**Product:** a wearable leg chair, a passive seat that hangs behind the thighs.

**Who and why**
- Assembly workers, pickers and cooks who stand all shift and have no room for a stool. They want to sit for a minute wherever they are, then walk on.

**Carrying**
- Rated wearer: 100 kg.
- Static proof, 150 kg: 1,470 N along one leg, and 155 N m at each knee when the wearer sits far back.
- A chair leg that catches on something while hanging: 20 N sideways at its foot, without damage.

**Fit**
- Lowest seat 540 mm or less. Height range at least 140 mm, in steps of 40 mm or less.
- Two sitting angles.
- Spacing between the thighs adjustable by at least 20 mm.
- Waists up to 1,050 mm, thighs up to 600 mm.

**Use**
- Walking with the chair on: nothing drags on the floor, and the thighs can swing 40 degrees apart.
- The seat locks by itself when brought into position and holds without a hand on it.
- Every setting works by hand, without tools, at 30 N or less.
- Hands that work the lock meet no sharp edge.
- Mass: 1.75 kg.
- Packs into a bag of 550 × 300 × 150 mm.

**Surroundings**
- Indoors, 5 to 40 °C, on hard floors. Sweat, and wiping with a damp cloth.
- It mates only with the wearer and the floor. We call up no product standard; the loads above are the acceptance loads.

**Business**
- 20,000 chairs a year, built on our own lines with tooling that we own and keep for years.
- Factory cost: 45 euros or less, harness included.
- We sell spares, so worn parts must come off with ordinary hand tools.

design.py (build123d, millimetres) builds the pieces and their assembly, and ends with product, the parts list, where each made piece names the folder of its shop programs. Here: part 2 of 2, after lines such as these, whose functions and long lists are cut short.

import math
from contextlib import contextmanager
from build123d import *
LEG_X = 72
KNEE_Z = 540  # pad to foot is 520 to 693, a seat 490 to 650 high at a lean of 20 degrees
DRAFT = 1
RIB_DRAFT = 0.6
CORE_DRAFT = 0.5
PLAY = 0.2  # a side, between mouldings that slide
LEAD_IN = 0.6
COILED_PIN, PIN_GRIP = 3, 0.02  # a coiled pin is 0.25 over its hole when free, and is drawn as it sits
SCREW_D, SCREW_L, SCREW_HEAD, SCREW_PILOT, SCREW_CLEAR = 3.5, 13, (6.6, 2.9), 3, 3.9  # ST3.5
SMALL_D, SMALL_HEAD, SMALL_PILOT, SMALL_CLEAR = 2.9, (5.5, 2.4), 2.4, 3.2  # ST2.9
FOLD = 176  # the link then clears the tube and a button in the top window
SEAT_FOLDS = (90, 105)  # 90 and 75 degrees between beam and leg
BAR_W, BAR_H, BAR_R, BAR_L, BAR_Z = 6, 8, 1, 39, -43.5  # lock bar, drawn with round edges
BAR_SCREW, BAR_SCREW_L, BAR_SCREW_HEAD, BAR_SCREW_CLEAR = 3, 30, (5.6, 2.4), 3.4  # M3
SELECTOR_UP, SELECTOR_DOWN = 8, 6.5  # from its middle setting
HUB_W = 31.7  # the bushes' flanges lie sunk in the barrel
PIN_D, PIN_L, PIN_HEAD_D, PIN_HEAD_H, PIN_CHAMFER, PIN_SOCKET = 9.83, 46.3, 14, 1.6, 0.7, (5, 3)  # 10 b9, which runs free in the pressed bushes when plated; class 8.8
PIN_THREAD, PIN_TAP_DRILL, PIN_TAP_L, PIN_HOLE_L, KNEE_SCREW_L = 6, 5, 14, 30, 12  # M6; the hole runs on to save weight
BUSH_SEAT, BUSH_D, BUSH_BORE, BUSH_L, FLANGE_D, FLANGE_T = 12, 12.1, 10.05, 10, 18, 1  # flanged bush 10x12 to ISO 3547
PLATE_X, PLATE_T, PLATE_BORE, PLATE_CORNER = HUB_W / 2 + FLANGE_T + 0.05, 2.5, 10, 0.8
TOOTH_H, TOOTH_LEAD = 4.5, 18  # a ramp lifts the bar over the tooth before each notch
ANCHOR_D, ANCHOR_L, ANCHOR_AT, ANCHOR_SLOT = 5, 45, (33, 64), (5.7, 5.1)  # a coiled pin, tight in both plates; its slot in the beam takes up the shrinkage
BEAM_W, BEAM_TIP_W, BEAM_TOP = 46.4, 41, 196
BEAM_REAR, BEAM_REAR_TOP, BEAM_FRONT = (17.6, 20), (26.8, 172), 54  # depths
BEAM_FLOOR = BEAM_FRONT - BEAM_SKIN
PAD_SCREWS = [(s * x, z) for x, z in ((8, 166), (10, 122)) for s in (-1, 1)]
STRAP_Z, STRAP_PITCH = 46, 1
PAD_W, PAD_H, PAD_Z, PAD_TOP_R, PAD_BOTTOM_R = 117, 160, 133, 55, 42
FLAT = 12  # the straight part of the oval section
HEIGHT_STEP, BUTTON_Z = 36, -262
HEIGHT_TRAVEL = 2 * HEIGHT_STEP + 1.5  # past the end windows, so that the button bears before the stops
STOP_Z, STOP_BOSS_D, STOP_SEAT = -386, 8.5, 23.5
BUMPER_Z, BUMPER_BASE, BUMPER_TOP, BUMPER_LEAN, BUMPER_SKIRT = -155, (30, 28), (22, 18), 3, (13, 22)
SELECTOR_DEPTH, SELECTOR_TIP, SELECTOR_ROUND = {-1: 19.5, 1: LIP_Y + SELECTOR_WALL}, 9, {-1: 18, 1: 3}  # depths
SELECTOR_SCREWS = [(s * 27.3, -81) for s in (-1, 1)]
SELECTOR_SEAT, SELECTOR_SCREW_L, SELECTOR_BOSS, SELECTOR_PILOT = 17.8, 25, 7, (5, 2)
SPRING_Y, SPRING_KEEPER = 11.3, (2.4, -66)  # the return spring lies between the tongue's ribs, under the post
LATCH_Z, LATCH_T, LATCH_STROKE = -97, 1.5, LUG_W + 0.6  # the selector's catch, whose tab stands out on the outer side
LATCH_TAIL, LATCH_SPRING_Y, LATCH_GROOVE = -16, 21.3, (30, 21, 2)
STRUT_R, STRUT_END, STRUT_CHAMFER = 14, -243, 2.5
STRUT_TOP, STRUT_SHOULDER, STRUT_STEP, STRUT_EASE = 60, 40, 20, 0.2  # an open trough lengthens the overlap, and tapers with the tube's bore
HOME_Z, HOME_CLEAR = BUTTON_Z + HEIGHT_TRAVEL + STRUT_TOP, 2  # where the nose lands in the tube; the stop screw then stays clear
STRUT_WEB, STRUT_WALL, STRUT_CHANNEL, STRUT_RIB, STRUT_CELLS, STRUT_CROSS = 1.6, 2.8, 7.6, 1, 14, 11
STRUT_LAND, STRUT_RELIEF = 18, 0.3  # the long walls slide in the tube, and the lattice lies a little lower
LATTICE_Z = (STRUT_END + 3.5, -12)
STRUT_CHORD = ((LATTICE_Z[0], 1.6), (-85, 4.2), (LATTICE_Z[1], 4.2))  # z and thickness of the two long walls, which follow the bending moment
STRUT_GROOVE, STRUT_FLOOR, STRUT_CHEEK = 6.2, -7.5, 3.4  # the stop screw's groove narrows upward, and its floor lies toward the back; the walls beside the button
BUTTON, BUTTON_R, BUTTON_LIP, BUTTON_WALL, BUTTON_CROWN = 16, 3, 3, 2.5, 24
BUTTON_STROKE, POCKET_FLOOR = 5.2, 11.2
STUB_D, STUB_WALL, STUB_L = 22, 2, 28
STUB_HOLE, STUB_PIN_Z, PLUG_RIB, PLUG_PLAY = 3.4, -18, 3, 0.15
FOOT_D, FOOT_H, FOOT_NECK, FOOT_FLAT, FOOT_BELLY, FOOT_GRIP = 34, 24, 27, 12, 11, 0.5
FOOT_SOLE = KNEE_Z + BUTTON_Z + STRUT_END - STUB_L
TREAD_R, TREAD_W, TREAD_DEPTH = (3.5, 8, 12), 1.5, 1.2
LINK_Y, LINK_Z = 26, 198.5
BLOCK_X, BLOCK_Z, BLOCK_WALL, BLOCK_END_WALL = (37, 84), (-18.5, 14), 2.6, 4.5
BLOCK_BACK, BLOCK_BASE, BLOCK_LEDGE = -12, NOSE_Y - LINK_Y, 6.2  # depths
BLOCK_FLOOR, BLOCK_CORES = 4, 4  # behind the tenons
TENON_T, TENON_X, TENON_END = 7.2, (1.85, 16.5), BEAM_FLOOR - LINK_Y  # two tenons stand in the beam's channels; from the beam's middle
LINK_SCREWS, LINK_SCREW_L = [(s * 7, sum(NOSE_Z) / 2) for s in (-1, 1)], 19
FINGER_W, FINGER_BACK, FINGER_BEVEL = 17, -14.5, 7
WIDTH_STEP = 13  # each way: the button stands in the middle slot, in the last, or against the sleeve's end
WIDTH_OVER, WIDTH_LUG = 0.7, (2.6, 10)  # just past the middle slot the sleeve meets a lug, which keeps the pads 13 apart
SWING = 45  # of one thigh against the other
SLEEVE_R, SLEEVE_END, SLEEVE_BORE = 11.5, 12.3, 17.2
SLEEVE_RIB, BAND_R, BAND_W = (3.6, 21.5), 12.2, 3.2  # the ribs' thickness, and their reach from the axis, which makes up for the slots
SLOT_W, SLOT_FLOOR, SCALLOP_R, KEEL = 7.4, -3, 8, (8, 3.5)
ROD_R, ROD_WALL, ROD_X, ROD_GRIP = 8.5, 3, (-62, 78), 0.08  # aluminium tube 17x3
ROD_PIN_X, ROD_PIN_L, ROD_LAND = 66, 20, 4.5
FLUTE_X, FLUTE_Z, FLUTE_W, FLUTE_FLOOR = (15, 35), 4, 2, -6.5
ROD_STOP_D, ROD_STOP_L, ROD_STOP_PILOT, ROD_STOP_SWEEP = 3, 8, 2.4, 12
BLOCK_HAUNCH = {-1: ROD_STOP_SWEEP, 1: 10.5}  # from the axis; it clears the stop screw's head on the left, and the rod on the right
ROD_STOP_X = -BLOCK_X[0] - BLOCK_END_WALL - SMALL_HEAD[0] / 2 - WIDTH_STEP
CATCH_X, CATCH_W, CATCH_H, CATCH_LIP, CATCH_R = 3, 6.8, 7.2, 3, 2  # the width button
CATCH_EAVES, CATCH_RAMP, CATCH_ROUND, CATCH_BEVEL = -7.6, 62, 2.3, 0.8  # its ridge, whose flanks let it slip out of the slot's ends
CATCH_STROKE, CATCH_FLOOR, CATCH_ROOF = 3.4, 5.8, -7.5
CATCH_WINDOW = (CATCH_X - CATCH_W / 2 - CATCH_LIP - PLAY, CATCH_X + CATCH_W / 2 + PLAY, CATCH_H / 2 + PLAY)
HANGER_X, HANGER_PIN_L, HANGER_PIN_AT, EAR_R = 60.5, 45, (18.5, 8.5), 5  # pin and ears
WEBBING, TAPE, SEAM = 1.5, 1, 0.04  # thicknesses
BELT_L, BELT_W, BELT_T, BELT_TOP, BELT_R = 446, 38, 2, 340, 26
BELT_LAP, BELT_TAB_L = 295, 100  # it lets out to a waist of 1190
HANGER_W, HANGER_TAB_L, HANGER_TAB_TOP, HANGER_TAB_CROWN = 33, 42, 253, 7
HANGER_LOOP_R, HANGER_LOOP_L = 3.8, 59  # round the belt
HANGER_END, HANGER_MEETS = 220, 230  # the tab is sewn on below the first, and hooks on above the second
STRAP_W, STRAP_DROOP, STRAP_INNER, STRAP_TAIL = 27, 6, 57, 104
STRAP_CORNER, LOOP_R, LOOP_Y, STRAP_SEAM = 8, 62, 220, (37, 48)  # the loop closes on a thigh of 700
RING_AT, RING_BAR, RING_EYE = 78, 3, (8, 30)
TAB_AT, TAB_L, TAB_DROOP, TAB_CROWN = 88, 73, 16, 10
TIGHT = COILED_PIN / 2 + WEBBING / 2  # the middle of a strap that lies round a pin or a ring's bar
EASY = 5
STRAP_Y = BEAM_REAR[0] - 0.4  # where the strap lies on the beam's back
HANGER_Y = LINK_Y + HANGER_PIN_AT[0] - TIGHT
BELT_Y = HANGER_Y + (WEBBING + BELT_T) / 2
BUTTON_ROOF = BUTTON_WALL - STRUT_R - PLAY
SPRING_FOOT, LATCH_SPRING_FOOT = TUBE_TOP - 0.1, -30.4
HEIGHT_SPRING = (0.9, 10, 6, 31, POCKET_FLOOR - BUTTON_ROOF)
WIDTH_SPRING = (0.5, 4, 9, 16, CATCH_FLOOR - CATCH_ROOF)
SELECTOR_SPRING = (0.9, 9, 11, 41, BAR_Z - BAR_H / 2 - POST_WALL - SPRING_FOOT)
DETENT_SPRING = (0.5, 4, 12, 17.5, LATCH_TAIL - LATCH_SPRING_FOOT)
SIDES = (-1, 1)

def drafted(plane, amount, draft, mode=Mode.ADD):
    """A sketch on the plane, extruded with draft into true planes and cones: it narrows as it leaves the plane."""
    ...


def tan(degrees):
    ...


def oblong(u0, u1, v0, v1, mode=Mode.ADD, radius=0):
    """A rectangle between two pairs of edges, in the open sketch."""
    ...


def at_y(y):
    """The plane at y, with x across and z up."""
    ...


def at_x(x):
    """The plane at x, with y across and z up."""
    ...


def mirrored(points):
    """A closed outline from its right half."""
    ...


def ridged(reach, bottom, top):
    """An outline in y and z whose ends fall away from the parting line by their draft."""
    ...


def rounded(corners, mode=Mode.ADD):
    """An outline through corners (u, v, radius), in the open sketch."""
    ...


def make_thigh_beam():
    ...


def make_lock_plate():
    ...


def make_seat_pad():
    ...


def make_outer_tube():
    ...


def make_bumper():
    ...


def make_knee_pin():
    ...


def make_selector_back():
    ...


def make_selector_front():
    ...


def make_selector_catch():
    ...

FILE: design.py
def make_lock_bar():
    with BuildPart() as bar:
        with BuildSketch(Plane.YZ):
            RectangleRounded(BAR_W, BAR_H, BAR_R)
        extrude(amount=BAR_L / 2, both=True)
        Cylinder(BAR_SCREW / 2, BAR_W, rotation=(90, 0, 0), mode=Mode.SUBTRACT)
    return bar.part


# ================================================================ strut
def strut_cells(side):
    """The pockets in the flanks and the nose, on the strut's back (-1) or on the side toward the wearer (1)."""
    low, high = LATTICE_Z
    pitch, wall_x, edge = (high - low) / STRUT_CELLS, STRUT_CHANNEL / 2, FLAT / 2 + STRUT_R + 2
    with BuildSketch() as cells:
        # diamonds on both flanks
        Polygon((edge, low), (edge, high), *[(STRUT_CHANNEL / 2 + chord, z) for z, chord in reversed(STRUT_CHORD)], align=None)
        slant, length = math.degrees(math.atan2(pitch / 2, STRUT_CROSS)), 2 * math.hypot(STRUT_CROSS, pitch / 2)
        with Locations([(wall_x + STRUT_CROSS, low + (k + 0.5) * pitch) for k in range(STRUT_CELLS)]):
            for s in SIDES:
                Rectangle(length + 2, STRUT_RIB, rotation=s * slant, mode=Mode.SUBTRACT)
        oblong(BUTTON / 2 + PLAY + STRUT_CHEEK, edge, high + STRUT_WALL, STRUT_TOP + 1)
        mirror(about=Plane.YZ)
        oblong(-BUTTON / 2, BUTTON / 2, BUTTON / 2 + BUTTON_LIP + STRUT_WALL, STRUT_TOP - side * STRUT_WALL, radius=1.5)
    return cells.sketch


def strut_channel(side):
    """The channel between the long walls: crosses on the back (-1), the stop screw's groove toward the wearer (1)."""
    low, high = LATTICE_Z
    pitch = (high - low) / STRUT_CELLS
    with BuildSketch() as channel:
        if side < 0:
            oblong(-STRUT_CHANNEL / 2, STRUT_CHANNEL / 2, low, high)
            slant, length = math.degrees(math.atan2(pitch, STRUT_CHANNEL)), math.hypot(pitch, STRUT_CHANNEL)
            with Locations([(0, low + (k + 0.5) * pitch) for k in range(1, STRUT_CELLS - 2)]):
                for s in SIDES:
                    Rectangle(length + 1, STRUT_RIB, rotation=s * slant, mode=Mode.SUBTRACT)
        else:
            Polygon(*mirrored([(STRUT_CHANNEL / 2, low), (STRUT_GROOVE / 2, STRUT_CHORD[1][0]), (STRUT_GROOVE / 2, high)]), align=None)
            # two walls end the groove; the upper one keeps the strut from falling out
            reach = HEIGHT_TRAVEL + SCREW_D / 2 + STRUT_WALL / 2
            with Locations([(0, STOP_Z - BUTTON_Z + along) for along in (-reach - HOME_CLEAR, reach)]):
                Rectangle(STRUT_CHANNEL, STRUT_WALL, mode=Mode.SUBTRACT)
    return channel.sketch


def make_strut():
    plug = STUB_D / 2 - STUB_WALL - PLUG_PLAY
    with BuildPart() as strut:
        with BuildSketch(Plane.XY.offset(STRUT_END - 1)):
            SlotCenterToCenter(FLAT, 2 * STRUT_R)
            Rectangle(STRUT_LAND, 3 * STRUT_R, mode=Mode.INTERSECT)
            SlotOverall(FLAT + 2 * STRUT_R, 2 * (STRUT_R - STRUT_RELIEF))
        extrude(amount=STRUT_TOP - STRUT_END + 2)
        with BuildSketch(Plane.YZ):
            Polygon(*ridged(STRUT_R + 1, STRUT_END, STRUT_TOP), align=None)
        extrude(amount=2 * STRUT_R, both=True, mode=Mode.INTERSECT)
        for side in SIDES:
            with BuildSketch(Plane.XZ):
                edge = side * (FLAT / 2 + STRUT_R)
                Polygon((edge + side, STRUT_END + STRUT_CHAMFER + 1), (edge + side, STRUT_END - 1), (edge - side * (STRUT_CHAMFER + 1), STRUT_END - 1), align=None)
                Polygon((edge + side, STRUT_SHOULDER - 2), (edge + side, STRUT_TOP + 1), (side * (BUTTON / 2 + STRUT_CHEEK + 1), STRUT_TOP + 1), align=None)
            extrude(amount=STRUT_R, both=True, mode=Mode.SUBTRACT)
        # the nose slopes away behind, and is eased in front
        with BuildSketch(Plane.YZ):
            Polygon((-STRUT_R - 1, STRUT_STEP - 3), (-STRUT_WEB, STRUT_TOP + 1), (-STRUT_R - 1, STRUT_TOP + 1), align=None)
            Polygon((STRUT_R + STRUT_EASE, STRUT_STEP), (STRUT_R + 1, STRUT_TOP + 1), (STRUT_R - STRUT_EASE, STRUT_TOP + 1), align=None)
        extrude(amount=2 * STRUT_R, both=True, mode=Mode.SUBTRACT)
        for side in SIDES:
            with drafted(at_y(side * STRUT_R), side * (STRUT_R - STRUT_WEB / 2), RIB_DRAFT, Mode.SUBTRACT):
                add(strut_cells(side))
            with drafted(at_y(side * STRUT_R), side * (STRUT_R - STRUT_WEB / 2) - STRUT_FLOOR, RIB_DRAFT, Mode.SUBTRACT):
                add(strut_channel(side))
        # the button's pocket, with a spigot for the spring
        with drafted(at_y(-STRUT_R - PLAY), -STRUT_R - PLAY - POCKET_FLOOR, RIB_DRAFT, Mode.SUBTRACT):
            oblong(-BUTTON / 2 - PLAY, BUTTON / 2 + PLAY, -BUTTON / 2 - PLAY, BUTTON / 2 + BUTTON_LIP + PLAY, radius=BUTTON_R)
        with drafted(at_y(POCKET_FLOOR), 1.4, 15):
            Circle(HEIGHT_SPRING[1] / 2 - HEIGHT_SPRING[0] - PLAY)
        # ribbed plug for the stub
        with BuildPart() as peg:
            with BuildSketch(Plane.XY.offset(STRUT_END + 1)):
                Circle(plug)
            extrude(amount=-STUB_L - 1)
            chamfer(peg.edges().sort_by(Axis.Z)[0], LEAD_IN)
            for side in SIDES:
                with drafted(at_y(side * plug), side * (plug - PLUG_RIB / 2), DRAFT, Mode.SUBTRACT):
                    oblong(-STUB_D / 2, STUB_D / 2, STRUT_END - STUB_L + PLUG_RIB, STRUT_END - 0.5)
                    oblong(-PLUG_RIB / 2, PLUG_RIB / 2, STRUT_END - STUB_L, STRUT_END, Mode.SUBTRACT)
                    with Locations((0, STRUT_END + STUB_PIN_Z)):
                        Circle(COILED_PIN / 2 + 2, mode=Mode.SUBTRACT)
        with BuildSketch(Plane.XZ):
            with Locations((0, STRUT_END + STUB_PIN_Z)):
                Circle(COILED_PIN / 2)
        extrude(amount=STUB_D, both=True, mode=Mode.SUBTRACT)
    return strut.part


def make_height_button():
    half, shoulder, skirt = BUTTON / 2, -STRUT_R - PLAY, POCKET_FLOOR - BUTTON_STROKE
    inner = half - BUTTON_WALL
    with BuildPart() as button:
        with drafted(at_y(shoulder), BUTTON_STROKE + 1, DRAFT):
            RectangleRounded(BUTTON, BUTTON, BUTTON_R)
        with Locations((0, shoulder - BUTTON_STROKE + PLAY + BUTTON_CROWN, 0)):
            Cylinder(BUTTON_CROWN, 2 * BUTTON, rotation=(0, 0, 90), mode=Mode.INTERSECT)
        fillet(button.faces().sort_by(Axis.Y)[0].edges(), 0.8)
        # the body, whose lip lies under the tube's wall
        with drafted(at_y(shoulder), shoulder - skirt, RIB_DRAFT):
            oblong(-half, half, -half, half + BUTTON_LIP, radius=BUTTON_R)
        with drafted(at_y(skirt), skirt - BUTTON_ROOF, RIB_DRAFT, Mode.SUBTRACT):
            oblong(-inner, inner, -inner, inner + BUTTON_LIP, radius=1.5)
        # the nose is cored round a cross, on which the spring stands
        with drafted(at_y(BUTTON_ROOF), BUTTON_STROKE - 1, DRAFT, Mode.SUBTRACT):
            with GridLocations(inner + 0.4, inner + 0.4, 2, 2):
                RectangleRounded(inner - 1.2, inner - 1.2, 1.4)
    return button.part


def make_stub():
    with BuildPart() as stub:
        with BuildSketch():
            Circle(STUB_D / 2)
            Circle(STUB_D / 2 - STUB_WALL, mode=Mode.SUBTRACT)
        extrude(amount=-STUB_L)
        with Locations((0, 0, STUB_PIN_Z)):
            Cylinder(STUB_HOLE / 2, 2 * STUB_D, rotation=(90, 0, 0), mode=Mode.SUBTRACT)
    return stub.part


def make_foot():
    """A rubber ferrule with a round sole, which grips when the leg leans."""
    bore, round_r = STUB_D / 2 - FOOT_GRIP, (FOOT_D - FOOT_FLAT) / 2
    with BuildPart() as foot:
        with BuildSketch(Plane.XZ):
            with BuildLine():
                Polyline((FOOT_D / 2, FOOT_BELLY), (FOOT_NECK / 2, FOOT_H), (bore + 1, FOOT_H), (bore, FOOT_H - 1.5), (bore, FOOT_SOLE), (0, FOOT_SOLE), (0, 0), (FOOT_FLAT / 2, 0))
                TangentArc((FOOT_FLAT / 2, 0), (FOOT_D / 2, FOOT_BELLY), tangent=(1, 0))
            make_face()
            for r in TREAD_R:
                sole = round_r - math.sqrt(round_r**2 - max(r - FOOT_FLAT / 2, 0) ** 2)
                oblong(r - TREAD_W / 2, r + TREAD_W / 2, -1, sole + TREAD_DEPTH, Mode.SUBTRACT)
        revolve(axis=Axis.Z)
    return foot.part


# ================================================================ cross link
def hanger_pin_core(side):
    """A hole through both ears, with a lead-in on the outer side."""
    with BuildPart() as core:
        for radius, end in ((COILED_PIN / 2, BLOCK_X[0]), (COILED_PIN / 2 + LEAD_IN, HANGER_X + HANGER_PIN_L / 2)):
            with BuildSketch(at_x(side * BLOCK_X[1])):
                with Locations(HANGER_PIN_AT):
                    Circle(radius)
            extrude(amount=side * (end - BLOCK_X[1]))
        with drafted(at_x(side * (HANGER_X + HANGER_PIN_L / 2)), -side * (LEAD_IN + 0.3), 40):
            with Locations(HANGER_PIN_AT):
                Circle(COILED_PIN / 2 + LEAD_IN)
    return core.part


def block_room(side):
    """The room in an end block, cored from its outer end. Behind the tenons the floor thickens, and a haunch ties them to the front wall. In the left one the stop screw's head swings.."""
    back, front, floor, roof = BLOCK_BACK + BLOCK_WALL, BLOCK_BASE - BLOCK_WALL, BLOCK_Z[0] + BLOCK_WALL, BLOCK_Z[1] - BLOCK_WALL
    haunch = [(y, -math.sqrt(BLOCK_HAUNCH[side] ** 2 - y**2)) for y in (BLOCK_LEDGE, front)]
    with BuildPart() as room:
        with drafted(at_x(side * BLOCK_X[1]), side * (BLOCK_X[0] + BLOCK_END_WALL - BLOCK_X[1]), CORE_DRAFT):
            if side < 0:
                Circle(ROD_STOP_SWEEP)
                oblong(0, 2 * BLOCK_BASE, haunch[0][1], BLOCK_Z[1] - 2 * BLOCK_WALL, Mode.INTERSECT)
            rounded([(back, floor, 2), (back, roof, 2), (front, roof, 2), (*haunch[1], 4), (*haunch[0], 2), (BLOCK_LEDGE, BLOCK_Z[0] + BLOCK_FLOOR, 1.2)][::-1])
    return room.part


def link_block():
    """The right end block before it is hollowed: a raised finger on its back, and tenons and ears toward the wearer."""
    (x0, x1), (z0, z1) = BLOCK_X, BLOCK_Z
    tenons = [(LEG_X - TENON_X[1], LEG_X - TENON_X[0]), (LEG_X + TENON_X[0], x1 - PLAY)]
    with BuildPart() as block:
        for depth in (-BLOCK_BACK, -BLOCK_BASE):
            with drafted(Plane.XZ, depth, RIB_DRAFT):
                oblong(x0, x1, z0, z1, radius=2)
        with drafted(at_y(BLOCK_BACK), BLOCK_BACK - FINGER_BACK, 2):
            oblong(x0 + 1, x1 - 0.5, z1 - FINGER_W - 0.5, z1 - 0.5)
            ends = vertices().group_by(Axis.X)
            fillet(ends[0], FINGER_W / 2 - 0.2)
            fillet(vertices().group_by(Axis.X)[-1], 1.5)
        with BuildSketch():
            Polygon((x1 - FINGER_BEVEL, FINGER_BACK), (x1, FINGER_BACK), (x1, BLOCK_BACK - 0.2), align=None)
        extrude(amount=x1, both=True, mode=Mode.SUBTRACT)
        # two tenons, each with a screw's hole; a row of holes cores the wide one and the corner
        with drafted(at_y(BLOCK_BASE), BLOCK_BASE - TENON_END, RIB_DRAFT):
            for tenon in tenons:
                oblong(*tenon, z0 + PLAY, z0 + TENON_T, radius=2)
        chamfer(block.edges().group_by(Axis.Y)[-1], LEAD_IN)
        with drafted(at_y(TENON_END), TENON_END - BLOCK_LEDGE - 1.8, CORE_DRAFT, Mode.SUBTRACT):
            row = [x0 + (tenons[0][0] - x0) * k / (BLOCK_CORES - 1) for k in range(BLOCK_CORES)]
            with Locations(*[(LEG_X + x, z - LINK_Z) for x, z in LINK_SCREWS], *[(x + TENON_T / 2, z0 + TENON_T / 2) for x in row]):
                Circle(SCREW_PILOT / 2)
        # two ears carry the hanger's pin in the open
        with drafted(at_y(BLOCK_BASE), BLOCK_BASE - HANGER_PIN_AT[0] - EAR_R, RIB_DRAFT):
            for side in SIDES:
                oblong(HANGER_X + side * (HANGER_W / 2 + PLAY), HANGER_X + side * HANGER_PIN_L / 2, HANGER_PIN_AT[1] - EAR_R, z1 - PLAY, radius=2)
    return block.part


def rod_hole(diameter, start, end, draft=0):
    """A hole along the link's axis, with a lead-in."""
    way = math.copysign(1, end - start)
    with BuildPart() as hole:
        with BuildSketch():
            mouth = diameter / 2
            Polygon((start, 0), (start, mouth + LEAD_IN), (start + way * LEAD_IN, mouth), (end, mouth - abs(end - start) * tan(draft)), (end, 0), align=None)
        revolve(axis=Axis.X)
    return hole.part


def sleeve_core(diameter=SLEEVE_BORE, draft=0):
    return rod_hole(diameter, SLEEVE_END, -BLOCK_X[0] - BLOCK_END_WALL, draft)


def spigot_core():
    return rod_hole(2 * ROD_R - ROD_GRIP, BLOCK_X[0], ROD_X[1])


def make_link_socket(bore=SLEEVE_BORE, draft=0):
    """The sleeve's bore is moulded small and with draft, and then reamed straight."""
    slots, (rib, crest) = [CATCH_X - k * WIDTH_STEP for k in range(3)], SLEEVE_RIB
    with BuildPart() as socket:
        mirror(link_block(), about=Plane.YZ)
        # the sleeve, on a keel, with a raised band on each ring
        with BuildSketch(at_x(SLEEVE_END)):
            Circle(SLEEVE_R)
            Polygon((0, -SLEEVE_R - KEEL[1] + 1), (KEEL[0] / 2, -SLEEVE_R - KEEL[1] + 1.1), (KEEL[0] / 2, -ROD_R), (-KEEL[0] / 2 + 0.5, -ROD_R), (-KEEL[0] / 2 + 0.5, -SLEEVE_R - KEEL[1] + 1.1), align=None)
        extrude(amount=-SLEEVE_END - BLOCK_X[0] - 1)
        for x in [SLEEVE_END - BAND_W / 2 - 0.4] + [slot - WIDTH_STEP / 2 for slot in slots]:
            with BuildSketch(at_x(x)):
                Circle(BAND_R)
            extrude(amount=BAND_W / 2, both=True)
        # two ribs on the wearer's side, which reach their full depth at the first slot
        with BuildPart():
            with drafted(Plane.XZ, -crest, RIB_DRAFT):
                for side in SIDES:
                    oblong(-BLOCK_X[0] - BLOCK_END_WALL, SLEEVE_END - 0.2, side * (SLEEVE_R - 0.1), side * (SLEEVE_R - 0.1 - rib))
            with BuildSketch():
                Polygon((SLEEVE_END, 0), (SLEEVE_END, ROD_R), (slots[0], crest), (-BLOCK_X[1], crest), (-BLOCK_X[1], 0), align=None)
            extrude(amount=SLEEVE_R, both=True, mode=Mode.INTERSECT)
        # the block's front swells over the stop screw, which is driven through a hole
        with BuildSketch(at_x(-BLOCK_X[1] + PLAY)):
            Circle(ROD_STOP_SWEEP + BLOCK_WALL)
            oblong(BLOCK_BASE - 1, 2 * BLOCK_BASE, *BLOCK_Z, Mode.INTERSECT)
        extrude(amount=BLOCK_X[1] - BLOCK_X[0] - 2 * PLAY)
        with drafted(at_y(crest), crest - ROD_R, DRAFT, Mode.SUBTRACT):
            with Locations((ROD_STOP_X, 0)):
                Circle(SMALL_HEAD[0] / 2 + 1)
        add([block_room(-1), sleeve_core(bore, draft), hanger_pin_core(-1)], mode=Mode.SUBTRACT)
        # three slots, in the last two of which the button swings; a scallop lets a fingertip follow it down to the bore
        with BuildSketch():
            for x in slots:
                rounded([(x + side * (SLOT_W / 2 + lean), y, 1.5) for side in SIDES for y, lean in ((-2 * SLEEVE_R, 0.2), (SLOT_FLOOR, -0.1))[::side]])
        extrude(amount=BAND_R + 1, both=True, mode=Mode.SUBTRACT)
        with BuildSketch():
            with Locations([(x, -SLEEVE_BORE / 2 - SCALLOP_R) for x in slots]):
                Circle(SCALLOP_R)
        extrude(amount=SLEEVE_R, both=True, mode=Mode.SUBTRACT)
    return socket.part


def make_link_spigot():
    with BuildPart() as spigot:
        add(link_block())
        add(block_room(1), mode=Mode.SUBTRACT)
        # four ribs hold the rod's end, and cross behind it
        with drafted(at_x(BLOCK_X[0] + 1), ROD_X[1] + 1 - BLOCK_X[0], CORE_DRAFT):
            oblong(BLOCK_BACK + 1, BLOCK_BASE - 1, -ROD_LAND / 2, ROD_LAND / 2)
            oblong(-ROD_LAND / 2, ROD_LAND / 2, BLOCK_Z[0] + 1, BLOCK_Z[1] - 1)
        # a lug before the rod stops the sleeve at the narrowest width
        with drafted(at_x(BLOCK_X[0] + 1), SLEEVE_END + WIDTH_STEP + WIDTH_OVER - BLOCK_X[0] - 1, DRAFT):
            oblong(BLOCK_BASE - PLAY - WIDTH_LUG[0], BLOCK_BASE - PLAY, -WIDTH_LUG[1] / 2, WIDTH_LUG[1] / 2, radius=1)
        add([spigot_core(), hanger_pin_core(1)], mode=Mode.SUBTRACT)
        with BuildSketch(at_y(BLOCK_BASE)):
            with Locations((ROD_PIN_X, 0)):
                Circle(COILED_PIN / 2)
        extrude(amount=BLOCK_BASE, mode=Mode.SUBTRACT)
    return spigot.part

def make_link_rod():
    left, right, half = CATCH_WINDOW
    with BuildPart() as rod:
        with BuildSketch(at_x(ROD_X[0])):
            Circle(ROD_R)
            Circle(ROD_R - ROD_WALL, mode=Mode.SUBTRACT)
        extrude(amount=ROD_X[1] - ROD_X[0])
        # the button's window, with a flat floor for the spring
        with BuildSketch(at_y(CATCH_FLOOR)):
            oblong(left, right, -half, half, radius=CATCH_R + PLAY)
        extrude(amount=2 * ROD_R, mode=Mode.SUBTRACT)
        # a flute along the bare rod
        with BuildSketch(at_y(FLUTE_FLOOR)):
            with Locations((sum(FLUTE_X) / 2, FLUTE_Z)):
                SlotOverall(FLUTE_X[1] - FLUTE_X[0], FLUTE_W)
        extrude(amount=ROD_R, mode=Mode.SUBTRACT)
        # cross holes for the stop screw and the pin
        with BuildSketch(Plane.XZ):
            for x, diameter in ((ROD_STOP_X, ROD_STOP_PILOT), (ROD_PIN_X, COILED_PIN)):
                with Locations((x, 0)):
                    Circle(diameter / 2)
        extrude(amount=ROD_R, both=True, mode=Mode.SUBTRACT)
    return rod.part


def make_width_button():
    skirt, eaves = CATCH_FLOOR - CATCH_STROKE, CATCH_H / 2 + 1
    apex = (CATCH_EAVES - CATCH_H / 2 * tan(CATCH_RAMP), 0)
    crest = apex[0] + CATCH_ROUND * (1 / math.cos(math.radians(CATCH_RAMP)) - 1)
    with BuildPart() as button:
        with drafted(at_y(skirt), skirt - apex[0], RIB_DRAFT):
            oblong(-CATCH_W / 2 - CATCH_LIP, CATCH_W / 2, -CATCH_H / 2, CATCH_H / 2, radius=CATCH_R)
        with BuildSketch(Plane.YZ) as ridge:
            low = apex[0] + eaves * tan(CATCH_RAMP)
            Polygon(apex, (low, -eaves), (CATCH_FLOOR, -eaves), (CATCH_FLOOR, eaves), (low, eaves), align=None)
            fillet(ridge.vertices().sort_by(Axis.X)[0], CATCH_ROUND)
        extrude(amount=CATCH_W, both=True, mode=Mode.INTERSECT)
        # both ends of the crest are bevelled, so that it slips under the next ring
        with BuildSketch():
            for side in SIDES:
                Polygon((side * (CATCH_W / 2 - CATCH_BEVEL - 1), crest - 1), (side * CATCH_W / 2, crest - 1), (side * CATCH_W / 2, crest + CATCH_BEVEL), align=None)
        extrude(amount=CATCH_H, both=True, mode=Mode.SUBTRACT)
        # the lip that lies under the sleeve
        with BuildSketch(at_x(0.1 - CATCH_W / 2)):
            oblong(-2 * ROD_R, 0, -CATCH_H, CATCH_H)
            Circle(SLEEVE_BORE / 2, mode=Mode.SUBTRACT)
        extrude(amount=-CATCH_W, mode=Mode.SUBTRACT)
        with drafted(at_y(skirt), skirt - CATCH_ROOF, RIB_DRAFT, Mode.SUBTRACT):
            Circle(WIDTH_SPRING[1] / 2 + 0.3)
    return button.part


# ================================================================ harness
def straights(course):
    """The straight runs of a strap's middle line. A course is its start, the middle and radius of each turn (positive to the left), and its end."""
    runs = []
    for a, b in zip(course, course[1:]):
        way = math.atan2(b[1] - a[1], b[0] - a[0]) - math.asin((b[2] - a[2]) / math.dist(a[:2], b[:2]))
        runs.append([Vector(u + r * math.sin(way), v - r * math.cos(way)) for u, v, r in (a, b)])
    return runs


def band(course, thickness, width):
    """A strap that stands on edge along its course."""
    runs = straights(course)
    ways = [(b - a).normalized() for a, b in runs]
    faces = [[[p + Vector(-way.Y, way.X) * (side * thickness / 2) for p in run] for run, way in zip(runs, ways)] for side in SIDES]
    with BuildPart() as strap:
        with BuildSketch():
            with BuildLine():
                for face in faces:
                    for run in face:
                        Line(*run)
                    for before, after, way in zip(face, face[1:], ways):
                        TangentArc(before[1], after[0], tangent=way)
                for end in (0, -1):
                    Line(faces[0][end][end], faces[1][end][end])
            make_face()
        extrude(amount=width / 2, both=True)
    return strap.part


def belt_course():
    """From the inner end of the lap round to the outer one; the back of the belt lies on y = 0."""
    reach, wide = BELT_L / 2 - BELT_T / 2, BELT_R + (BELT_T + TAPE) / 2
    return [(BELT_LAP / 2, 2 * BELT_R, 0), (BELT_R - reach, BELT_R, BELT_R), (reach - wide, wide, wide), (-BELT_LAP / 2, 2 * wide, 0)]


def hanger_course():
    """Up from the pin's axis and toward the wearer: the turned-back end, round the pin, over the belt and down to its seam."""
    pin_z = LINK_Z + HANGER_PIN_AT[1]
    main, top = -TIGHT, BELT_TOP - pin_z
    seam, lap = top - HANGER_LOOP_L, main + WEBBING + SEAM
    return [
        (HANGER_END - pin_z, main, 0),
        (0, 0, -TIGHT),
        (HANGER_MEETS - pin_z, main + EASY, EASY),
        (top, main + HANGER_LOOP_R, HANGER_LOOP_R),
        (seam, lap + EASY, -EASY),
        (seam - 1.5 * HANGER_W, lap, 0),
    ]


def strap_course():
    """Outward and toward the wearer from the beam's back: the sewn end, round the beam's front and the ring's inner bar, back over the beam, round the thigh and out through the ring."""
    inner, outer = [RING_AT + s * (RING_EYE[0] + RING_BAR) / 2 for s in SIDES]
    seam, side = WEBBING + SEAM, WEBBING / 2 - STRAP_INNER
    front = BEAM_FRONT - STRAP_Y + WEBBING / 2 + STRAP_W / 2 * tan(STRAP_PITCH)
    return [
        (-STRAP_SEAM[1], seam, 0),
        (-STRAP_SEAM[0], seam + EASY, EASY),
        *[(s * (BEAM_W / 2 + 0.5), front - TIGHT, -TIGHT) for s in SIDES],
        (inner, TIGHT, -TIGHT),
        (side + STRAP_CORNER, STRAP_CORNER, -STRAP_CORNER),
        (side + LOOP_R, LOOP_Y, -LOOP_R),
        (outer, TIGHT, TIGHT),
        (STRAP_TAIL, 0, 0),
    ]


def make_waist_belt():
    return band(belt_course(), BELT_T, BELT_W)


def make_hanger():
    return band(hanger_course(), WEBBING, HANGER_W)


def make_thigh_strap():
    return band(strap_course(), WEBBING, STRAP_W)


def tab(length, width, crown):
    """Hook tape, from its round end along +x."""
    with BuildPart() as tape:
        with BuildSketch():
            with BuildLine():
                Polyline((crown, width / 2), (length, width / 2), (length, -width / 2), (crown, -width / 2))
                ThreePointArc((crown, -width / 2), (0, 0), (crown, width / 2))
            make_face()
        extrude(amount=TAPE)
    return tape.part


def make_hanger_tab():
    return tab(HANGER_TAB_L, HANGER_W, HANGER_TAB_CROWN)


def make_strap_tab():
    return tab(TAB_L, STRAP_W, TAB_CROWN)


def make_belt_tab():
    return tab(BELT_TAB_L, BELT_W, HANGER_TAB_CROWN)


# ================================================================ springs and bought parts
def coil(wire, outer, coils, free, fitted):
    with BuildPart() as spring:
        with BuildSketch():
            Circle(outer / 2)
            Circle(outer / 2 - wire, mode=Mode.SUBTRACT)
        extrude(amount=fitted)
    return spring.part


def make_height_spring():
    return coil(*HEIGHT_SPRING)


def make_width_spring():
    return coil(*WIDTH_SPRING)


def make_selector_spring():
    return coil(*SELECTOR_SPRING)


def make_detent_spring():
    return coil(*DETENT_SPRING)


def pan_screw(d, length, head):
    """A pan-head screw with a cross recess and a blunt tip."""
    across, high = head
    with BuildPart() as screw:
        with BuildSketch(Plane.XZ):
            Polygon((0, -length), (0.4 * d, -length), (d / 2, 0.15 * d - length), (d / 2, 0), (across / 2, 0), (across / 2, 0.55 * high), (across / 3, high), (0, high), align=None)
        revolve(axis=Axis.Z)
        with BuildSketch(Plane.XY.offset(high)):
            for angle in (0, 90):
                Rectangle(d, d / 4, rotation=angle)
        extrude(amount=-high / 2, mode=Mode.SUBTRACT)
    return screw.part


def make_knee_screw():
    with BuildPart() as screw:
        Cylinder(PIN_HEAD_D / 2, PIN_HEAD_H, align=(Align.CENTER, Align.CENTER, Align.MIN))
        Cylinder(PIN_THREAD / 2, KNEE_SCREW_L, align=(Align.CENTER, Align.CENTER, Align.MAX))
        ends = screw.edges().filter_by(GeomType.CIRCLE).sort_by(Axis.Z)
        chamfer([ends[0], ends[-1]], 0.5)
        with BuildSketch(Plane.XY.offset(PIN_HEAD_H)):
            RegularPolygon(1.5, 6, major_radius=False)
        extrude(amount=-2.5, mode=Mode.SUBTRACT)
    return screw.part


def make_knee_bush():
    with BuildPart() as bush:
        with BuildSketch(Plane.XZ):
            oblong(BUSH_BORE / 2, BUSH_D / 2, -BUSH_L, 0)
            oblong(BUSH_BORE / 2, FLANGE_D / 2, 0, FLANGE_T)
        revolve(axis=Axis.Z)
        ends = bush.edges().filter_by(GeomType.CIRCLE).group_by(Axis.Z)
        chamfer([ends[0].sort_by(SortBy.RADIUS)[-1], ends[-1].sort_by(SortBy.RADIUS)[0]], 0.4)
    return bush.part


def spring_pin(length, d=COILED_PIN):
    """A coiled pin to ISO 8750, as it lies in its hole."""
    with BuildPart() as pin:
        with BuildSketch():
            Circle((d + PIN_GRIP) / 2)
            Circle(d / 3, mode=Mode.SUBTRACT)
        extrude(amount=length)
        chamfer(pin.edges().filter_by(GeomType.CIRCLE).group_by(SortBy.RADIUS)[-1], d / 10)
    return pin.part


def make_strap_ring():
    with BuildPart() as ring:
        with BuildSketch():
            RectangleRounded(*(size + 2 * RING_BAR for size in RING_EYE), 1.5 * RING_BAR)
            RectangleRounded(*RING_EYE, RING_BAR / 2, mode=Mode.SUBTRACT)
        extrude(amount=RING_BAR / 2, both=True)
        fillet(ring.edges().group_by(Axis.Z)[0] + ring.edges().group_by(Axis.Z)[-1], RING_BAR / 2 - 0.05)
    return ring.part


# ================================================================ the chair, standing straight
if __name__ == "__main__":
    beam, pad, tube, bumper, bush = make_thigh_beam(), make_seat_pad(), make_outer_tube(), make_bumper(), make_knee_bush()
    knee_pin, knee_screw, bar, plate = make_knee_pin(), make_knee_screw(), make_lock_bar(), make_lock_plate()
    selector_back, selector_front, catch = make_selector_back(), make_selector_front(), make_selector_catch()
    strut, button, stub, foot = make_strut(), make_height_button(), make_stub(), make_foot()
    height_spring, selector_spring, detent_spring = make_height_spring(), make_selector_spring(), make_detent_spring()
    hanger, hanger_tab, strap, strap_tab, ring = make_hanger(), make_hanger_tab(), make_thigh_strap(), make_strap_tab(), make_strap_ring()
    screw, link_screw = pan_screw(SCREW_D, SCREW_L, SCREW_HEAD), pan_screw(SCREW_D, LINK_SCREW_L, SCREW_HEAD)
    selector_screw, bar_screw = pan_screw(SMALL_D, SELECTOR_SCREW_L, SMALL_HEAD), pan_screw(BAR_SCREW, BAR_SCREW_L, BAR_SCREW_HEAD)
    stub_pin, hanger_pin, anchor_pin = spring_pin(STUB_D), spring_pin(HANGER_PIN_L), spring_pin(ANCHOR_L, ANCHOR_D)

    BACK, FORWARD = Rot(90, 0, 0), Rot(-90, 0, 0)  # turn a piece's z away from the wearer, or toward the wearer
    ACROSS = {side: Rot(0, 90 * side, 0) for side in SIDES}
    knees = {side: Pos(side * LEG_X, 0, KNEE_Z) for side in SIDES}
    struts = [knee * Pos(0, 0, BUTTON_Z) for knee in knees.values()]
    link = Pos(0, LINK_Y, KNEE_Z + LINK_Z)
    belt = Pos(0, BELT_Y, KNEE_Z + BELT_TOP - BELT_W / 2)
    straps = [knees[side] * Pos(0, STRAP_Y, STRAP_Z) * Rot(0, 90 - side * (90 - STRAP_DROOP), 0) * Rot(side * STRAP_PITCH, 0, 0) for side in SIDES]
    tab_middle = (STRAP_TAIL - TAB_AT) / 2

    assembly = Compound(children=[
        *[knee * beam for knee in knees.values()],  # Thigh beam
        *[knee * at_x(x).location * plate for knee in knees.values() for x in (-PLATE_X - PLATE_T, PLATE_X)],  # Lock plate
        *[knee * Pos(-ANCHOR_L / 2, *ANCHOR_AT) * ACROSS[1] * anchor_pin for knee in knees.values()],  # Anchor pin
        *[knee * Pos(0, BEAM_FRONT, PAD_Z) * pad for knee in knees.values()],  # Seat pad
        *[knee * Pos(x, BEAM_FLOOR, z) * BACK * screw for knee in knees.values() for x, z in PAD_SCREWS],  # Pad screw
        *[knee * tube for knee in knees.values()],  # Outer tube
        *[knee * Pos(0, 0, BUMPER_Z) * bumper for knee in knees.values()],  # Bumper
        *[knee * ACROSS[s] * Pos(0, 0, HUB_W / 2) * bush for knee in knees.values() for s in SIDES],  # Knee bush
        *[knees[s] * ACROSS[-s] * Pos(0, 0, BEAM_W / 2) * knee_pin for s in SIDES],  # Knee pin
        *[knees[s] * ACROSS[s] * Pos(0, 0, BEAM_W / 2) * knee_screw for s in SIDES],  # Knee screw
        *[knee * selector_back for knee in knees.values()],  # Selector back
        *[knee * selector_front for knee in knees.values()],  # Selector front
        *[knee * Pos(x, -SELECTOR_SEAT, z) * BACK * selector_screw for knee in knees.values() for x, z in SELECTOR_SCREWS],  # Selector screw
        *[knee * Pos(0, 0, BAR_Z) * bar for knee in knees.values()],  # Lock bar
        *[knee * Pos(0, SELECTOR_DEPTH[1], BAR_Z) * FORWARD * bar_screw for knee in knees.values()],  # Bar screw
        *[knee * Pos(0, SPRING_Y, SPRING_FOOT) * selector_spring for knee in knees.values()],  # Selector spring
        *[knees[s] * Pos(0, 0, LATCH_Z) * Rot(0, 90 - s * 90, 0) * catch for s in SIDES],  # Selector catch
        *[knees[s] * Pos(s * LATCH_SPRING_FOOT, LATCH_SPRING_Y, LATCH_Z) * ACROSS[s] * detent_spring for s in SIDES],  # Detent spring
        *[knee * Pos(0, STOP_SEAT, STOP_Z) * FORWARD * screw for knee in knees.values()],  # Strut stop screw
        *[place * strut for place in struts],  # Strut
        *[place * button for place in struts],  # Height button
        *[place * Pos(0, POCKET_FLOOR, 0) * BACK * height_spring for place in struts],  # Height spring
        *[place * Pos(0, 0, STRUT_END) * stub for place in struts],  # Stub
        *[place * Pos(0, STUB_D / 2, STRUT_END + STUB_PIN_Z) * BACK * stub_pin for place in struts],  # Stub pin
        *[Pos(side * LEG_X, 0, 0) * foot for side in SIDES],  # Foot
        link * make_link_socket(),  # Link socket-1
        link * make_link_spigot(),  # Link spigot-1
        link * make_link_rod(),  # Link rod-1
        link * Pos(ROD_PIN_X, BLOCK_BASE, 0) * BACK * spring_pin(ROD_PIN_L),  # Link pin-1
        *[knee * Pos(x, BEAM_FRONT, z) * FORWARD * link_screw for knee in knees.values() for x, z in LINK_SCREWS],  # Link screw
        link * Pos(ROD_STOP_X, ROD_R, 0) * FORWARD * pan_screw(ROD_STOP_D, ROD_STOP_L, SMALL_HEAD),  # Link stop screw-1
        link * Pos(CATCH_X, 0, 0) * make_width_button(),  # Width button-1
        link * Pos(CATCH_X, CATCH_FLOOR, 0) * BACK * make_width_spring(),  # Width spring-1
        *[link * Pos(side * (HANGER_X + HANGER_PIN_L / 2), *HANGER_PIN_AT) * ACROSS[-side] * hanger_pin for side in SIDES],  # Hanger pin
        *[link * Pos(side * HANGER_X, *HANGER_PIN_AT) * ACROSS[-1] * hanger for side in SIDES],  # Hanger
        *[Pos(side * HANGER_X, HANGER_Y - WEBBING / 2, KNEE_Z + HANGER_TAB_TOP) * BACK * Rot(0, 0, -90) * hanger_tab for side in SIDES],  # Hanger tab
        belt * make_waist_belt(),  # Waist belt-1
        belt * Pos(-BELT_LAP / 2, 2 * BELT_R + BELT_T / 2, 0) * FORWARD * make_belt_tab(),  # Belt tab-1
        *[place * strap for place in straps],  # Thigh strap
        *[place * Pos(RING_AT, TIGHT, 0) * BACK * ring for place in straps],  # Strap ring
        *[place * Pos(TAB_AT + tab_middle, -WEBBING / 2, 0) * Rot(0, side * TAB_DROOP, 0) * Pos(-tab_middle, 0, 0) * BACK * strap_tab for side, place in zip(SIDES, straps)],  # Strap tab
    ])

    def made(name, material, finish, **more):
        return {name: {"folder": name.lower().replace(" ", "_"), "material": material, "finish": finish, **more}}

    def coiled_pin(length, d=COILED_PIN):
        return {"bought": f"coiled spring pin ISO 8750 {d}x{length}", "material": "steel", "finish": "black steel", "grams": round(0.00345 * d**2 * length, 1)}

    def numbered(name, leg, each=1):
        return [f"{name}-{(leg - 1) * each + k + 1}" for k in range(each)]

    def of_leg(leg, *names):
        return [f"{name}-{leg}" for name in names]

    def put(copies, way, travel):
        return {"put": copies if isinstance(copies, list) else [copies], "from": way, "travel": travel}

    NYLON, BLACK, BLACK_ZINC = "PA6-GF30", "#2c2c2c plastic", "#303030 zinc steel"
    LEGS = [(1, "left", -1), (2, "right", 1)]
    X, Y, Z, MINUS_X, MINUS_Y, MINUS_Z = [1, 0, 0], [0, 1, 0], [0, 0, 1], [-1, 0, 0], [0, -1, 0], [0, 0, -1]
    bodies, joins, joints, stops, springs, order = {}, [], [], [], [], []
    for n, leg, side in LEGS:
        x, shank, thigh, selector = side * LEG_X, f"{leg} shank", f"{leg} thigh", f"{leg} selector"
        plates, latch_z = numbered("Lock plate", n, 2), KNEE_Z + LATCH_Z
        bodies |= {
            f"{leg} strut": of_leg(n, "Strut", "Stub", "Stub pin", "Foot", "Height spring"),
            f"{leg} button": of_leg(n, "Height button"),
            shank: of_leg(n, "Outer tube", "Bumper", "Strut stop screw", "Selector spring") + numbered("Knee bush", n, 2),
            selector: of_leg(n, "Selector back", "Selector front", "Lock bar", "Bar screw", "Detent spring") + numbered("Selector screw", n, 2),
            f"{leg} catch": of_leg(n, "Selector catch"),
            thigh: of_leg(n, "Thigh beam", "Anchor pin", "Seat pad", "Knee pin", "Knee screw", "Hanger pin", "Hanger", "Hanger tab", "Thigh strap", "Strap ring", "Strap tab")
            + plates + numbered("Pad screw", n, 4) + numbered("Link screw", n, 2),
        }
        joins += [
            [*of_leg(n, "Stub pin", "Strut"), "press"],
            [*of_leg(n, "Foot", "Stub"), "press"],
            [*of_leg(n, "Bumper", "Outer tube"), "snap"],
            *[[copy, f"Outer tube-{n}", "press"] for copy in numbered("Knee bush", n, 2)],  # their flanges are also trapped by the lock plates
            [*of_leg(n, "Knee pin", "Thigh beam"), "press"],
            *[[f"Anchor pin-{n}", copy, "press"] for copy in plates],
            [f"Hanger pin-{n}", "Link socket-1" if side < 0 else "Link spigot-1", "press"],
            [*of_leg(n, "Hanger tab", "Hanger"), "sew"],  # sewn to the hanger's end; its tip hooks on the hanger and opens by hand
            [f"Hanger-{n}", "Waist belt-1", "sew"],  # the hanger is sewn into a loop, through which the belt slides
            [*of_leg(n, "Thigh strap", "Thigh beam"), "tie"],  # round the beam and bar-tacked to itself
            [*of_leg(n, "Thigh strap", "Strap ring"), "tie"],  # the ring is caught in that sewn loop
            [*of_leg(n, "Strap tab", "Thigh strap"), "sew"],  # in use the tail is pulled back round the ring and hooks on the strap
        ]
        # Both feet carry the sitter; the chair is counted from the left one: up that leg, across the link and down the right leg
        telescope, knee = [f"{leg} strut", shank][::-side], [shank, thigh][::-side]
        joints += [
            {"name": f"{leg} height", "type": "slide", "on": telescope[0], "moves": telescope[1], "at": [x, 0, KNEE_Z + BUTTON_Z], "axis": [0, 0, -side],
             "range": [-HEIGHT_TRAVEL, HEIGHT_TRAVEL], "after": {f"{leg} button": BUTTON_STROKE}, "holds_by": of_leg(n, "Height button", "Outer tube"), "lifted": True},
            # The knee swings freely until the lock bar drops into a notch of the lock plates, which holds it both ways: at 90 with the selector up, at 105 in the middle.
            # Folded, the selector's lip drops behind the beam's cheeks. A pull on the selector frees each of these; let go, the unfolding leg locks at 105 by itself.
            {"name": f"{leg} knee", "type": "hinge", "on": knee[0], "moves": knee[1], "at": [x, 0, KNEE_Z], "axis": [-side, 0, 0],
             "range": [0, FOLD], "after": {selector: -SELECTOR_DOWN}, "holds_by": [f"Lock bar-{n}", plates[0]]},
            {"name": f"{leg} button", "type": "slide", "on": f"{leg} strut", "moves": f"{leg} button", "at": [x, 0, KNEE_Z + BUTTON_Z], "axis": Y, "range": [0, BUTTON_STROKE]},
            # The spring lifts the selector. The catch stops it under the tube's lugs for 105, and keeps it above them for 90.
            {"name": selector, "type": "slide", "on": shank, "moves": selector, "at": [x, 0, latch_z], "axis": Z,
             "range": [-SELECTOR_DOWN, SELECTOR_UP], "after": {f"{leg} catch": LATCH_STROKE}, "holds_by": of_leg(n, "Selector catch", "Outer tube")},
            {"name": f"{leg} catch", "type": "slide", "on": selector, "moves": f"{leg} catch", "at": [x, LATCH_SPRING_Y, latch_z], "axis": [-side, 0, 0], "range": [0, LATCH_STROKE]},
        ]
        stops += [
            {"joint": f"{leg} knee", "at": 0, "between": of_leg(n, "Outer tube", "Thigh beam")},
            {"joint": f"{leg} knee", "at": FOLD, "between": of_leg(n, "Bumper", "Thigh beam")},
            {"joint": f"{leg} height", "at": -HEIGHT_TRAVEL, "between": of_leg(n, "Outer tube", "Strut")},
            {"joint": f"{leg} height", "at": HEIGHT_TRAVEL, "between": of_leg(n, "Strut stop screw", "Strut")},
            *[{"joint": selector, "at": end, "between": of_leg(n, "Lock bar", "Outer tube")} for end in (-SELECTOR_DOWN, SELECTOR_UP)],
            *[{"joint": f"{leg} catch", "at": end, "between": of_leg(n, "Selector catch", "Selector front")} for end in (0, LATCH_STROKE)],
            {"joint": f"{leg} button", "at": 0, "between": of_leg(n, "Height button", "Outer tube")},
            {"joint": f"{leg} button", "at": BUTTON_STROKE, "between": of_leg(n, "Height button", "Strut")},
        ]
        springs += [
            {"copy": f"Height spring-{n}", "from": [f"{leg} strut", [x, POCKET_FLOOR, KNEE_Z + BUTTON_Z]], "to": [f"{leg} button", [x, BUTTON_ROOF, KNEE_Z + BUTTON_Z]]},
            {"copy": f"Selector spring-{n}", "from": [shank, [x, SPRING_Y, KNEE_Z + SPRING_FOOT]], "to": [selector, [x, SPRING_Y, KNEE_Z + SPRING_FOOT + SELECTOR_SPRING[4]]]},
            {"copy": f"Detent spring-{n}", "from": [selector, [x + side * LATCH_SPRING_FOOT, LATCH_SPRING_Y, latch_z]], "to": [f"{leg} catch", [x + side * LATCH_TAIL, LATCH_SPRING_Y, latch_z]]},
        ]
        order += [
            {"group": f"{leg} catch", "steps": [{"put": [f"Selector catch-{n}"]}, put(f"Detent spring-{n}", [-side, 0, 0], 15)]},
            {"group": selector, "steps": [{"put": [f"Selector front-{n}"]}, put(f"@{leg} catch", MINUS_Y, 35)]},
            {"group": f"{leg} beam", "steps": [
                {"put": [f"Thigh beam-{n}"]},
                *[{"put": [copy], "turn": {"at": [x, 5, KNEE_Z + 30], "axis": MINUS_X, "angle": 40}, "path": [[0, -72, -54]]} for copy in plates],
                put(f"Anchor pin-{n}", [side, 0, 0], 60),
                put(f"Strap ring-{n}", MINUS_Y, 20),
                {"put": [f"Thigh strap-{n}"], "in_place": "threaded"},
                put(f"Strap tab-{n}", MINUS_Y, 20),
            ]},
            {"group": f"{leg} leg", "steps": [
                {"put": [f"Strut-{n}"]},
                put(f"Stub-{n}", MINUS_Z, 35),
                put(f"Stub pin-{n}", Y, 30),
                put(f"Foot-{n}", MINUS_Z, 25),
                put(f"Height spring-{n}", MINUS_Y, 35),
                put(f"Height button-{n}", MINUS_Y, 30),
                {**put(f"Outer tube-{n}", Z, 215), "aside": {f"Height button-{n}": [0, BUTTON_STROKE, 0]}},
                put(f"Strut stop screw-{n}", Y, 20),
                put(f"Bumper-{n}", MINUS_Y, 20),
                put(f"Knee bush-{2 * n - 1}", MINUS_X, 20),
                put(f"Knee bush-{2 * n}", X, 20),
                put(f"Selector spring-{n}", Y, 25),
                put(f"Lock bar-{n}", X, 60),
                {"put": [f"@{selector}"], "path": [[0, 10, 0], [0, 0, 17], [0, 25, 0]]},  # its post comes down on the spring, and then goes over the bar
                put(f"Bar screw-{n}", Y, 35),
                put(f"Selector back-{n}", MINUS_Y, 30),
                put(numbered("Selector screw", n, 2), MINUS_Y, 30),
            ]},
        ]
    link_at = [CATCH_X, LINK_Y, KNEE_Z + LINK_Z]
    bodies["left thigh"] += ["Link socket-1"]
    bodies["belt"] = ["Waist belt-1", "Belt tab-1"]
    bodies["right thigh"] += ["Link spigot-1", "Link rod-1", "Link pin-1", "Link stop screw-1", "Width spring-1"]
    bodies["width button"] = ["Width button-1"]
    joins += [
        ["Link rod-1", "Link spigot-1", "press"],
        ["Link pin-1", "Link rod-1", "press"],
        ["Belt tab-1", "Waist belt-1", "sew"],  # sewn to one end of the belt; it hooks on the other and opens by hand
    ]
    joints += [
        # The button locks the width only. The thighs swing freely with it out; forced past their range it slips out of its slot
        {"name": "hip", "type": "turn-slide", "on": "left thigh", "moves": "right thigh", "at": link_at, "axis": X,
         "range": {"slide": [-WIDTH_STEP - WIDTH_OVER, WIDTH_STEP], "turn": [-SWING, SWING]}, "after": {"width button": CATCH_STROKE}, "holds_by": ["Width button-1", "Link socket-1"]},
        # Both hangers are limp and bend any way
        {"name": "waist", "type": "hinge", "on": "left thigh", "moves": "belt", "at": [-HANGER_X, HANGER_Y, KNEE_Z + (HANGER_TAB_TOP + BELT_TOP - BELT_W) / 2], "axis": MINUS_X,
         "range": [0, SEAT_FOLDS[1]], "flexes": "Hanger-1", "holds_by": "hand"},
        {"name": "width button", "type": "slide", "on": "right thigh", "moves": "width button", "at": link_at, "axis": Y, "range": [0, CATCH_STROKE]},
    ]
    stops += [
        {"joint": "hip.slide", "at": -WIDTH_STEP - WIDTH_OVER, "between": ["Link socket-1", "Link spigot-1"]},
        {"joint": "hip.slide", "at": WIDTH_STEP, "between": ["Link stop screw-1", "Link socket-1"]},
    ]
    springs += [{"copy": "Width spring-1", "from": ["right thigh", [CATCH_X, LINK_Y + CATCH_FLOOR, link_at[2]]], "to": ["width button", [CATCH_X, LINK_Y + CATCH_ROOF, link_at[2]]]}]
    order += [
        {"group": "seat", "steps": [
            {"put": ["Link spigot-1"]},
            put("Link rod-1", MINUS_X, 50),
            put("Link pin-1", Y, 30),
            put("Width spring-1", MINUS_Y, 25),
            put("Width button-1", MINUS_Y, 20),
            {**put("Link socket-1", MINUS_X, 70), "aside": {"Width button-1": [0, CATCH_STROKE, 0]}},
            put("Link stop screw-1", Y, 15),
            put("Hanger pin-1", MINUS_X, 50),
            put("Hanger pin-2", X, 50),
            # The pins lie in the open here. The tabs are sewn to hangers and belt beforehand, and close when those are threaded
            {"put": ["Hanger-1", "Hanger-2"], "in_place": "threaded"},
            {"put": ["Hanger tab-1", "Hanger tab-2"], "path": [[0, 0, 10], [0, -30, 0]]},
            *[put(f"@{leg} beam", Y, 30) for _, leg, _ in LEGS],
            put(numbered("Link screw", 1, 4), Y, 30),
            put(["Seat pad-1", "Seat pad-2"], Y, 20),
            put(numbered("Pad screw", 1, 8), MINUS_Y, 35),
        ]},
        {"put": ["@seat"]},
        *[step for n, leg, side in LEGS for step in ({"put": [f"@{leg} leg"], "path": [[0, -1, 0], [0, 0, -60]]}, put(f"Knee pin-{n}", [-side, 0, 0], 50), put(f"Knee screw-{n}", [side, 0, 0], 20))],
        {"put": ["Waist belt-1"], "in_place": "threaded"},
        put("Belt tab-1", Z, 45),
    ]

    def both(joint, value):
        return {f"{leg} {joint}": value for _, leg, _ in LEGS}

    def bend(fold, selector, seconds):
        return {"move": {**both("knee", fold), **both("selector", selector), "waist": fold}, "seconds": seconds}

    def click(fold, setting):
        """Up the ramp, over the tooth and into the notch: fold and selector."""
        lifted = setting - TOOTH_H + PLATE_CORNER
        return [(fold - TOOTH_LEAD - 2, setting), (fold - TOOTH_LEAD / 2 - 2, lifted), (fold, lifted), (fold, setting)]

    def swing(fold):
        """The right leg is freed by a pull on its selector, and swung."""
        return [{"move": move, "seconds": seconds} for move, seconds in (({"right selector": -SELECTOR_DOWN}, 0.1), ({"right knee": fold}, 0.6), ({"right selector": 0}, 0.1))]

    high_seat, low_seat = click(SEAT_FOLDS[0], SELECTOR_UP), click(SEAT_FOLDS[1], 0)

    product = {
        "name": "Wearable leg chair",
        "yearly": 20000,
        "pieces": {
            **made("Thigh beam", NYLON, BLACK),
            **made("Seat pad", NYLON, BLACK),
            **made("Outer tube", NYLON, BLACK),
            **made("Selector back", NYLON, BLACK),
            **made("Selector front", NYLON, BLACK),
            **made("Strut", NYLON, "#121212 plastic"),
            **made("Link socket", NYLON, BLACK),
            **made("Link spigot", NYLON, BLACK),
            **made("Height button", NYLON, BLACK),
            **made("Width button", "acetal (POM)", BLACK),
            **made("Bumper", "rubber EPDM", "#343434 rubber"),
            **made("Foot", "rubber NBR", "black rubber"),  # a slip-resistant compound, for oily floors
            **made("Stub", "aluminium 6063-T6", "#404040 anodised aluminium"),
            **made("Link rod", "aluminium 6061-T6", "#262626 anodised aluminium"),
            **made("Lock bar", "steel C45", BLACK_ZINC, threads=[{"male": False, "d": BAR_SCREW, "pitch": 0.5, "from": [0, BAR_W / 2, 0], "to": [0, -BAR_W / 2, 0]}]),
            **made("Lock plate", "steel C45", BLACK_ZINC),
            **made("Selector catch", "steel DC01", BLACK_ZINC),
            **made("Knee pin", "bolt steel 23MnB4", "zinc steel", threads=[{"male": False, "d": PIN_THREAD, "pitch": 1, "from": [0, 0, -PIN_L], "to": [0, 0, PIN_TAP_L - PIN_L]}]),
            **made("Height spring", "stainless steel 304", "stainless steel"),
            **made("Width spring", "stainless steel 304", "stainless steel"),
            **made("Selector spring", "stainless steel 304", "stainless steel"),
            **made("Detent spring", "stainless steel 304", "stainless steel"),
            # belt, hangers and straps are loop-faced nylon webbing, and the tabs hook tape
            **made("Waist belt", "fabric", "#242424 fabric"),
            **made("Belt tab", "fabric", "#5a5a5a fabric"),
            **made("Hanger", "fabric", "#242424 fabric"),
            **made("Hanger tab", "fabric", "#5a5a5a fabric"),
            **made("Thigh strap", "fabric", "#4c4c4c fabric"),
            **made("Strap tab", "fabric", "#5a5a5a fabric"),
            "Pad screw": {"bought": f"TAPPING {SCREW_D}x{SCREW_L}", "finish": BLACK_ZINC},
            "Link screw": {"bought": f"TAPPING {SCREW_D}x{LINK_SCREW_L}"},
            "Strut stop screw": {"bought": f"TAPPING {SCREW_D}x{SCREW_L}"},
            "Selector screw": {"bought": f"TAPPING {SMALL_D}x{SELECTOR_SCREW_L}", "finish": BLACK_ZINC},
            "Link stop screw": {"bought": f"TAPPING {ROD_STOP_D}x{ROD_STOP_L}"},
            "Bar screw": {"bought": f"ISO7045 M{BAR_SCREW}x{BAR_SCREW_L}", "finish": BLACK_ZINC},  # with a thread-locking patch
            "Knee screw": {"bought": f"wafer-head socket screw M{PIN_THREAD}x{KNEE_SCREW_L} with thread-locking patch", "material": "steel", "finish": "zinc steel", "grams": 4.5,
                           "threads": [{"male": True, "d": PIN_THREAD, "pitch": 1, "from": [0, 0, 0], "to": [0, 0, -KNEE_SCREW_L]}]},
            "Knee bush": {"bought": f"flanged plain bush {BUSH_BORE:.0f}x{BUSH_SEAT}x{BUSH_L + FLANGE_T}", "material": "acetal (POM)", "finish": BLACK, "grams": 0.7},
            "Anchor pin": coiled_pin(ANCHOR_L, ANCHOR_D),
            "Stub pin": coiled_pin(STUB_D),
            "Hanger pin": coiled_pin(HANGER_PIN_L),
            "Link pin": coiled_pin(ROD_PIN_L),
            "Strap ring": {"bought": f"welded rectangular ring {RING_EYE[1]}x{RING_EYE[0]}, wire {RING_BAR}", "material": "steel", "finish": "#3a3a3a paint", "grams": 4.7},
        },
        "bodies": bodies,
        "joins": joins,
        "joints": joints,
        "stops": stops,
        "springs": springs,
        "slings": [["Hanger-1", "left thigh", "belt"], ["Hanger-2", "right thigh", "belt"]],
        "order": order,
        "show": [
            # set height and width
            {"move": {**both("button", BUTTON_STROKE), "width button": CATCH_STROKE}, "seconds": 0.2},
            {"move": {**both("height", -HEIGHT_STEP), "hip.slide": -WIDTH_STEP}, "seconds": 0.6},
            {"move": {**both("button", 0), "width button": 0}, "seconds": 0.2},
            # stow a leg, take a step, and let it down again
            *swing(FOLD),
            *[{"move": {"hip.turn": turn}, "seconds": 0.3} for turn in (-12, 24, 0)],
            *swing(0),
            # sit in the 105 degree notches; under a wearer the legs lean back until the feet are behind the pads
            *[bend(*pose, seconds) for pose, seconds in zip(low_seat + low_seat[-1:], (0.8, 0.1, 0.15, 0.1, 0.4))],
            # pull the selectors, rise a little, press the catches, and sit in the 90 degree notches
            *[bend(*pose, 0.1) for pose in low_seat[2::-1]],
            {"move": {**bend(high_seat[0][0], 0, 0)["move"], **both("catch", LATCH_STROKE)}, "seconds": 0.25},
            {"move": both("selector", SELECTOR_UP), "seconds": 0.15},
            {"move": both("catch", 0), "seconds": 0.15},
            *[bend(*pose, seconds) for pose, seconds in zip(high_seat[1:] + high_seat[-1:], (0.15, 0.15, 0.1, 0.5))],
        ],
        "drives": [],  # passive: the wearer moves every axis, and there is no supply, cable, sensor or board
        "stands": False,  # it is worn; seated, the wearer's own feet complete the base
        "carries": [{"on": ["Seat pad-1", "Seat pad-2"], "newtons": 981}],
        "spec": {
            "grams": 1750,
            "loads": [  # the legs are alike
                {"on": "Outer tube-1", "newtons": 1470, "way": MINUS_Z, "at": [-LEG_X, 0, KNEE_Z]},  # 150 kg on one height button
                {"joint": "left knee", "newton_metres": 155},  # 150 kg far back on the pads; lock bar and lock plates take it
            ],
        },
    }
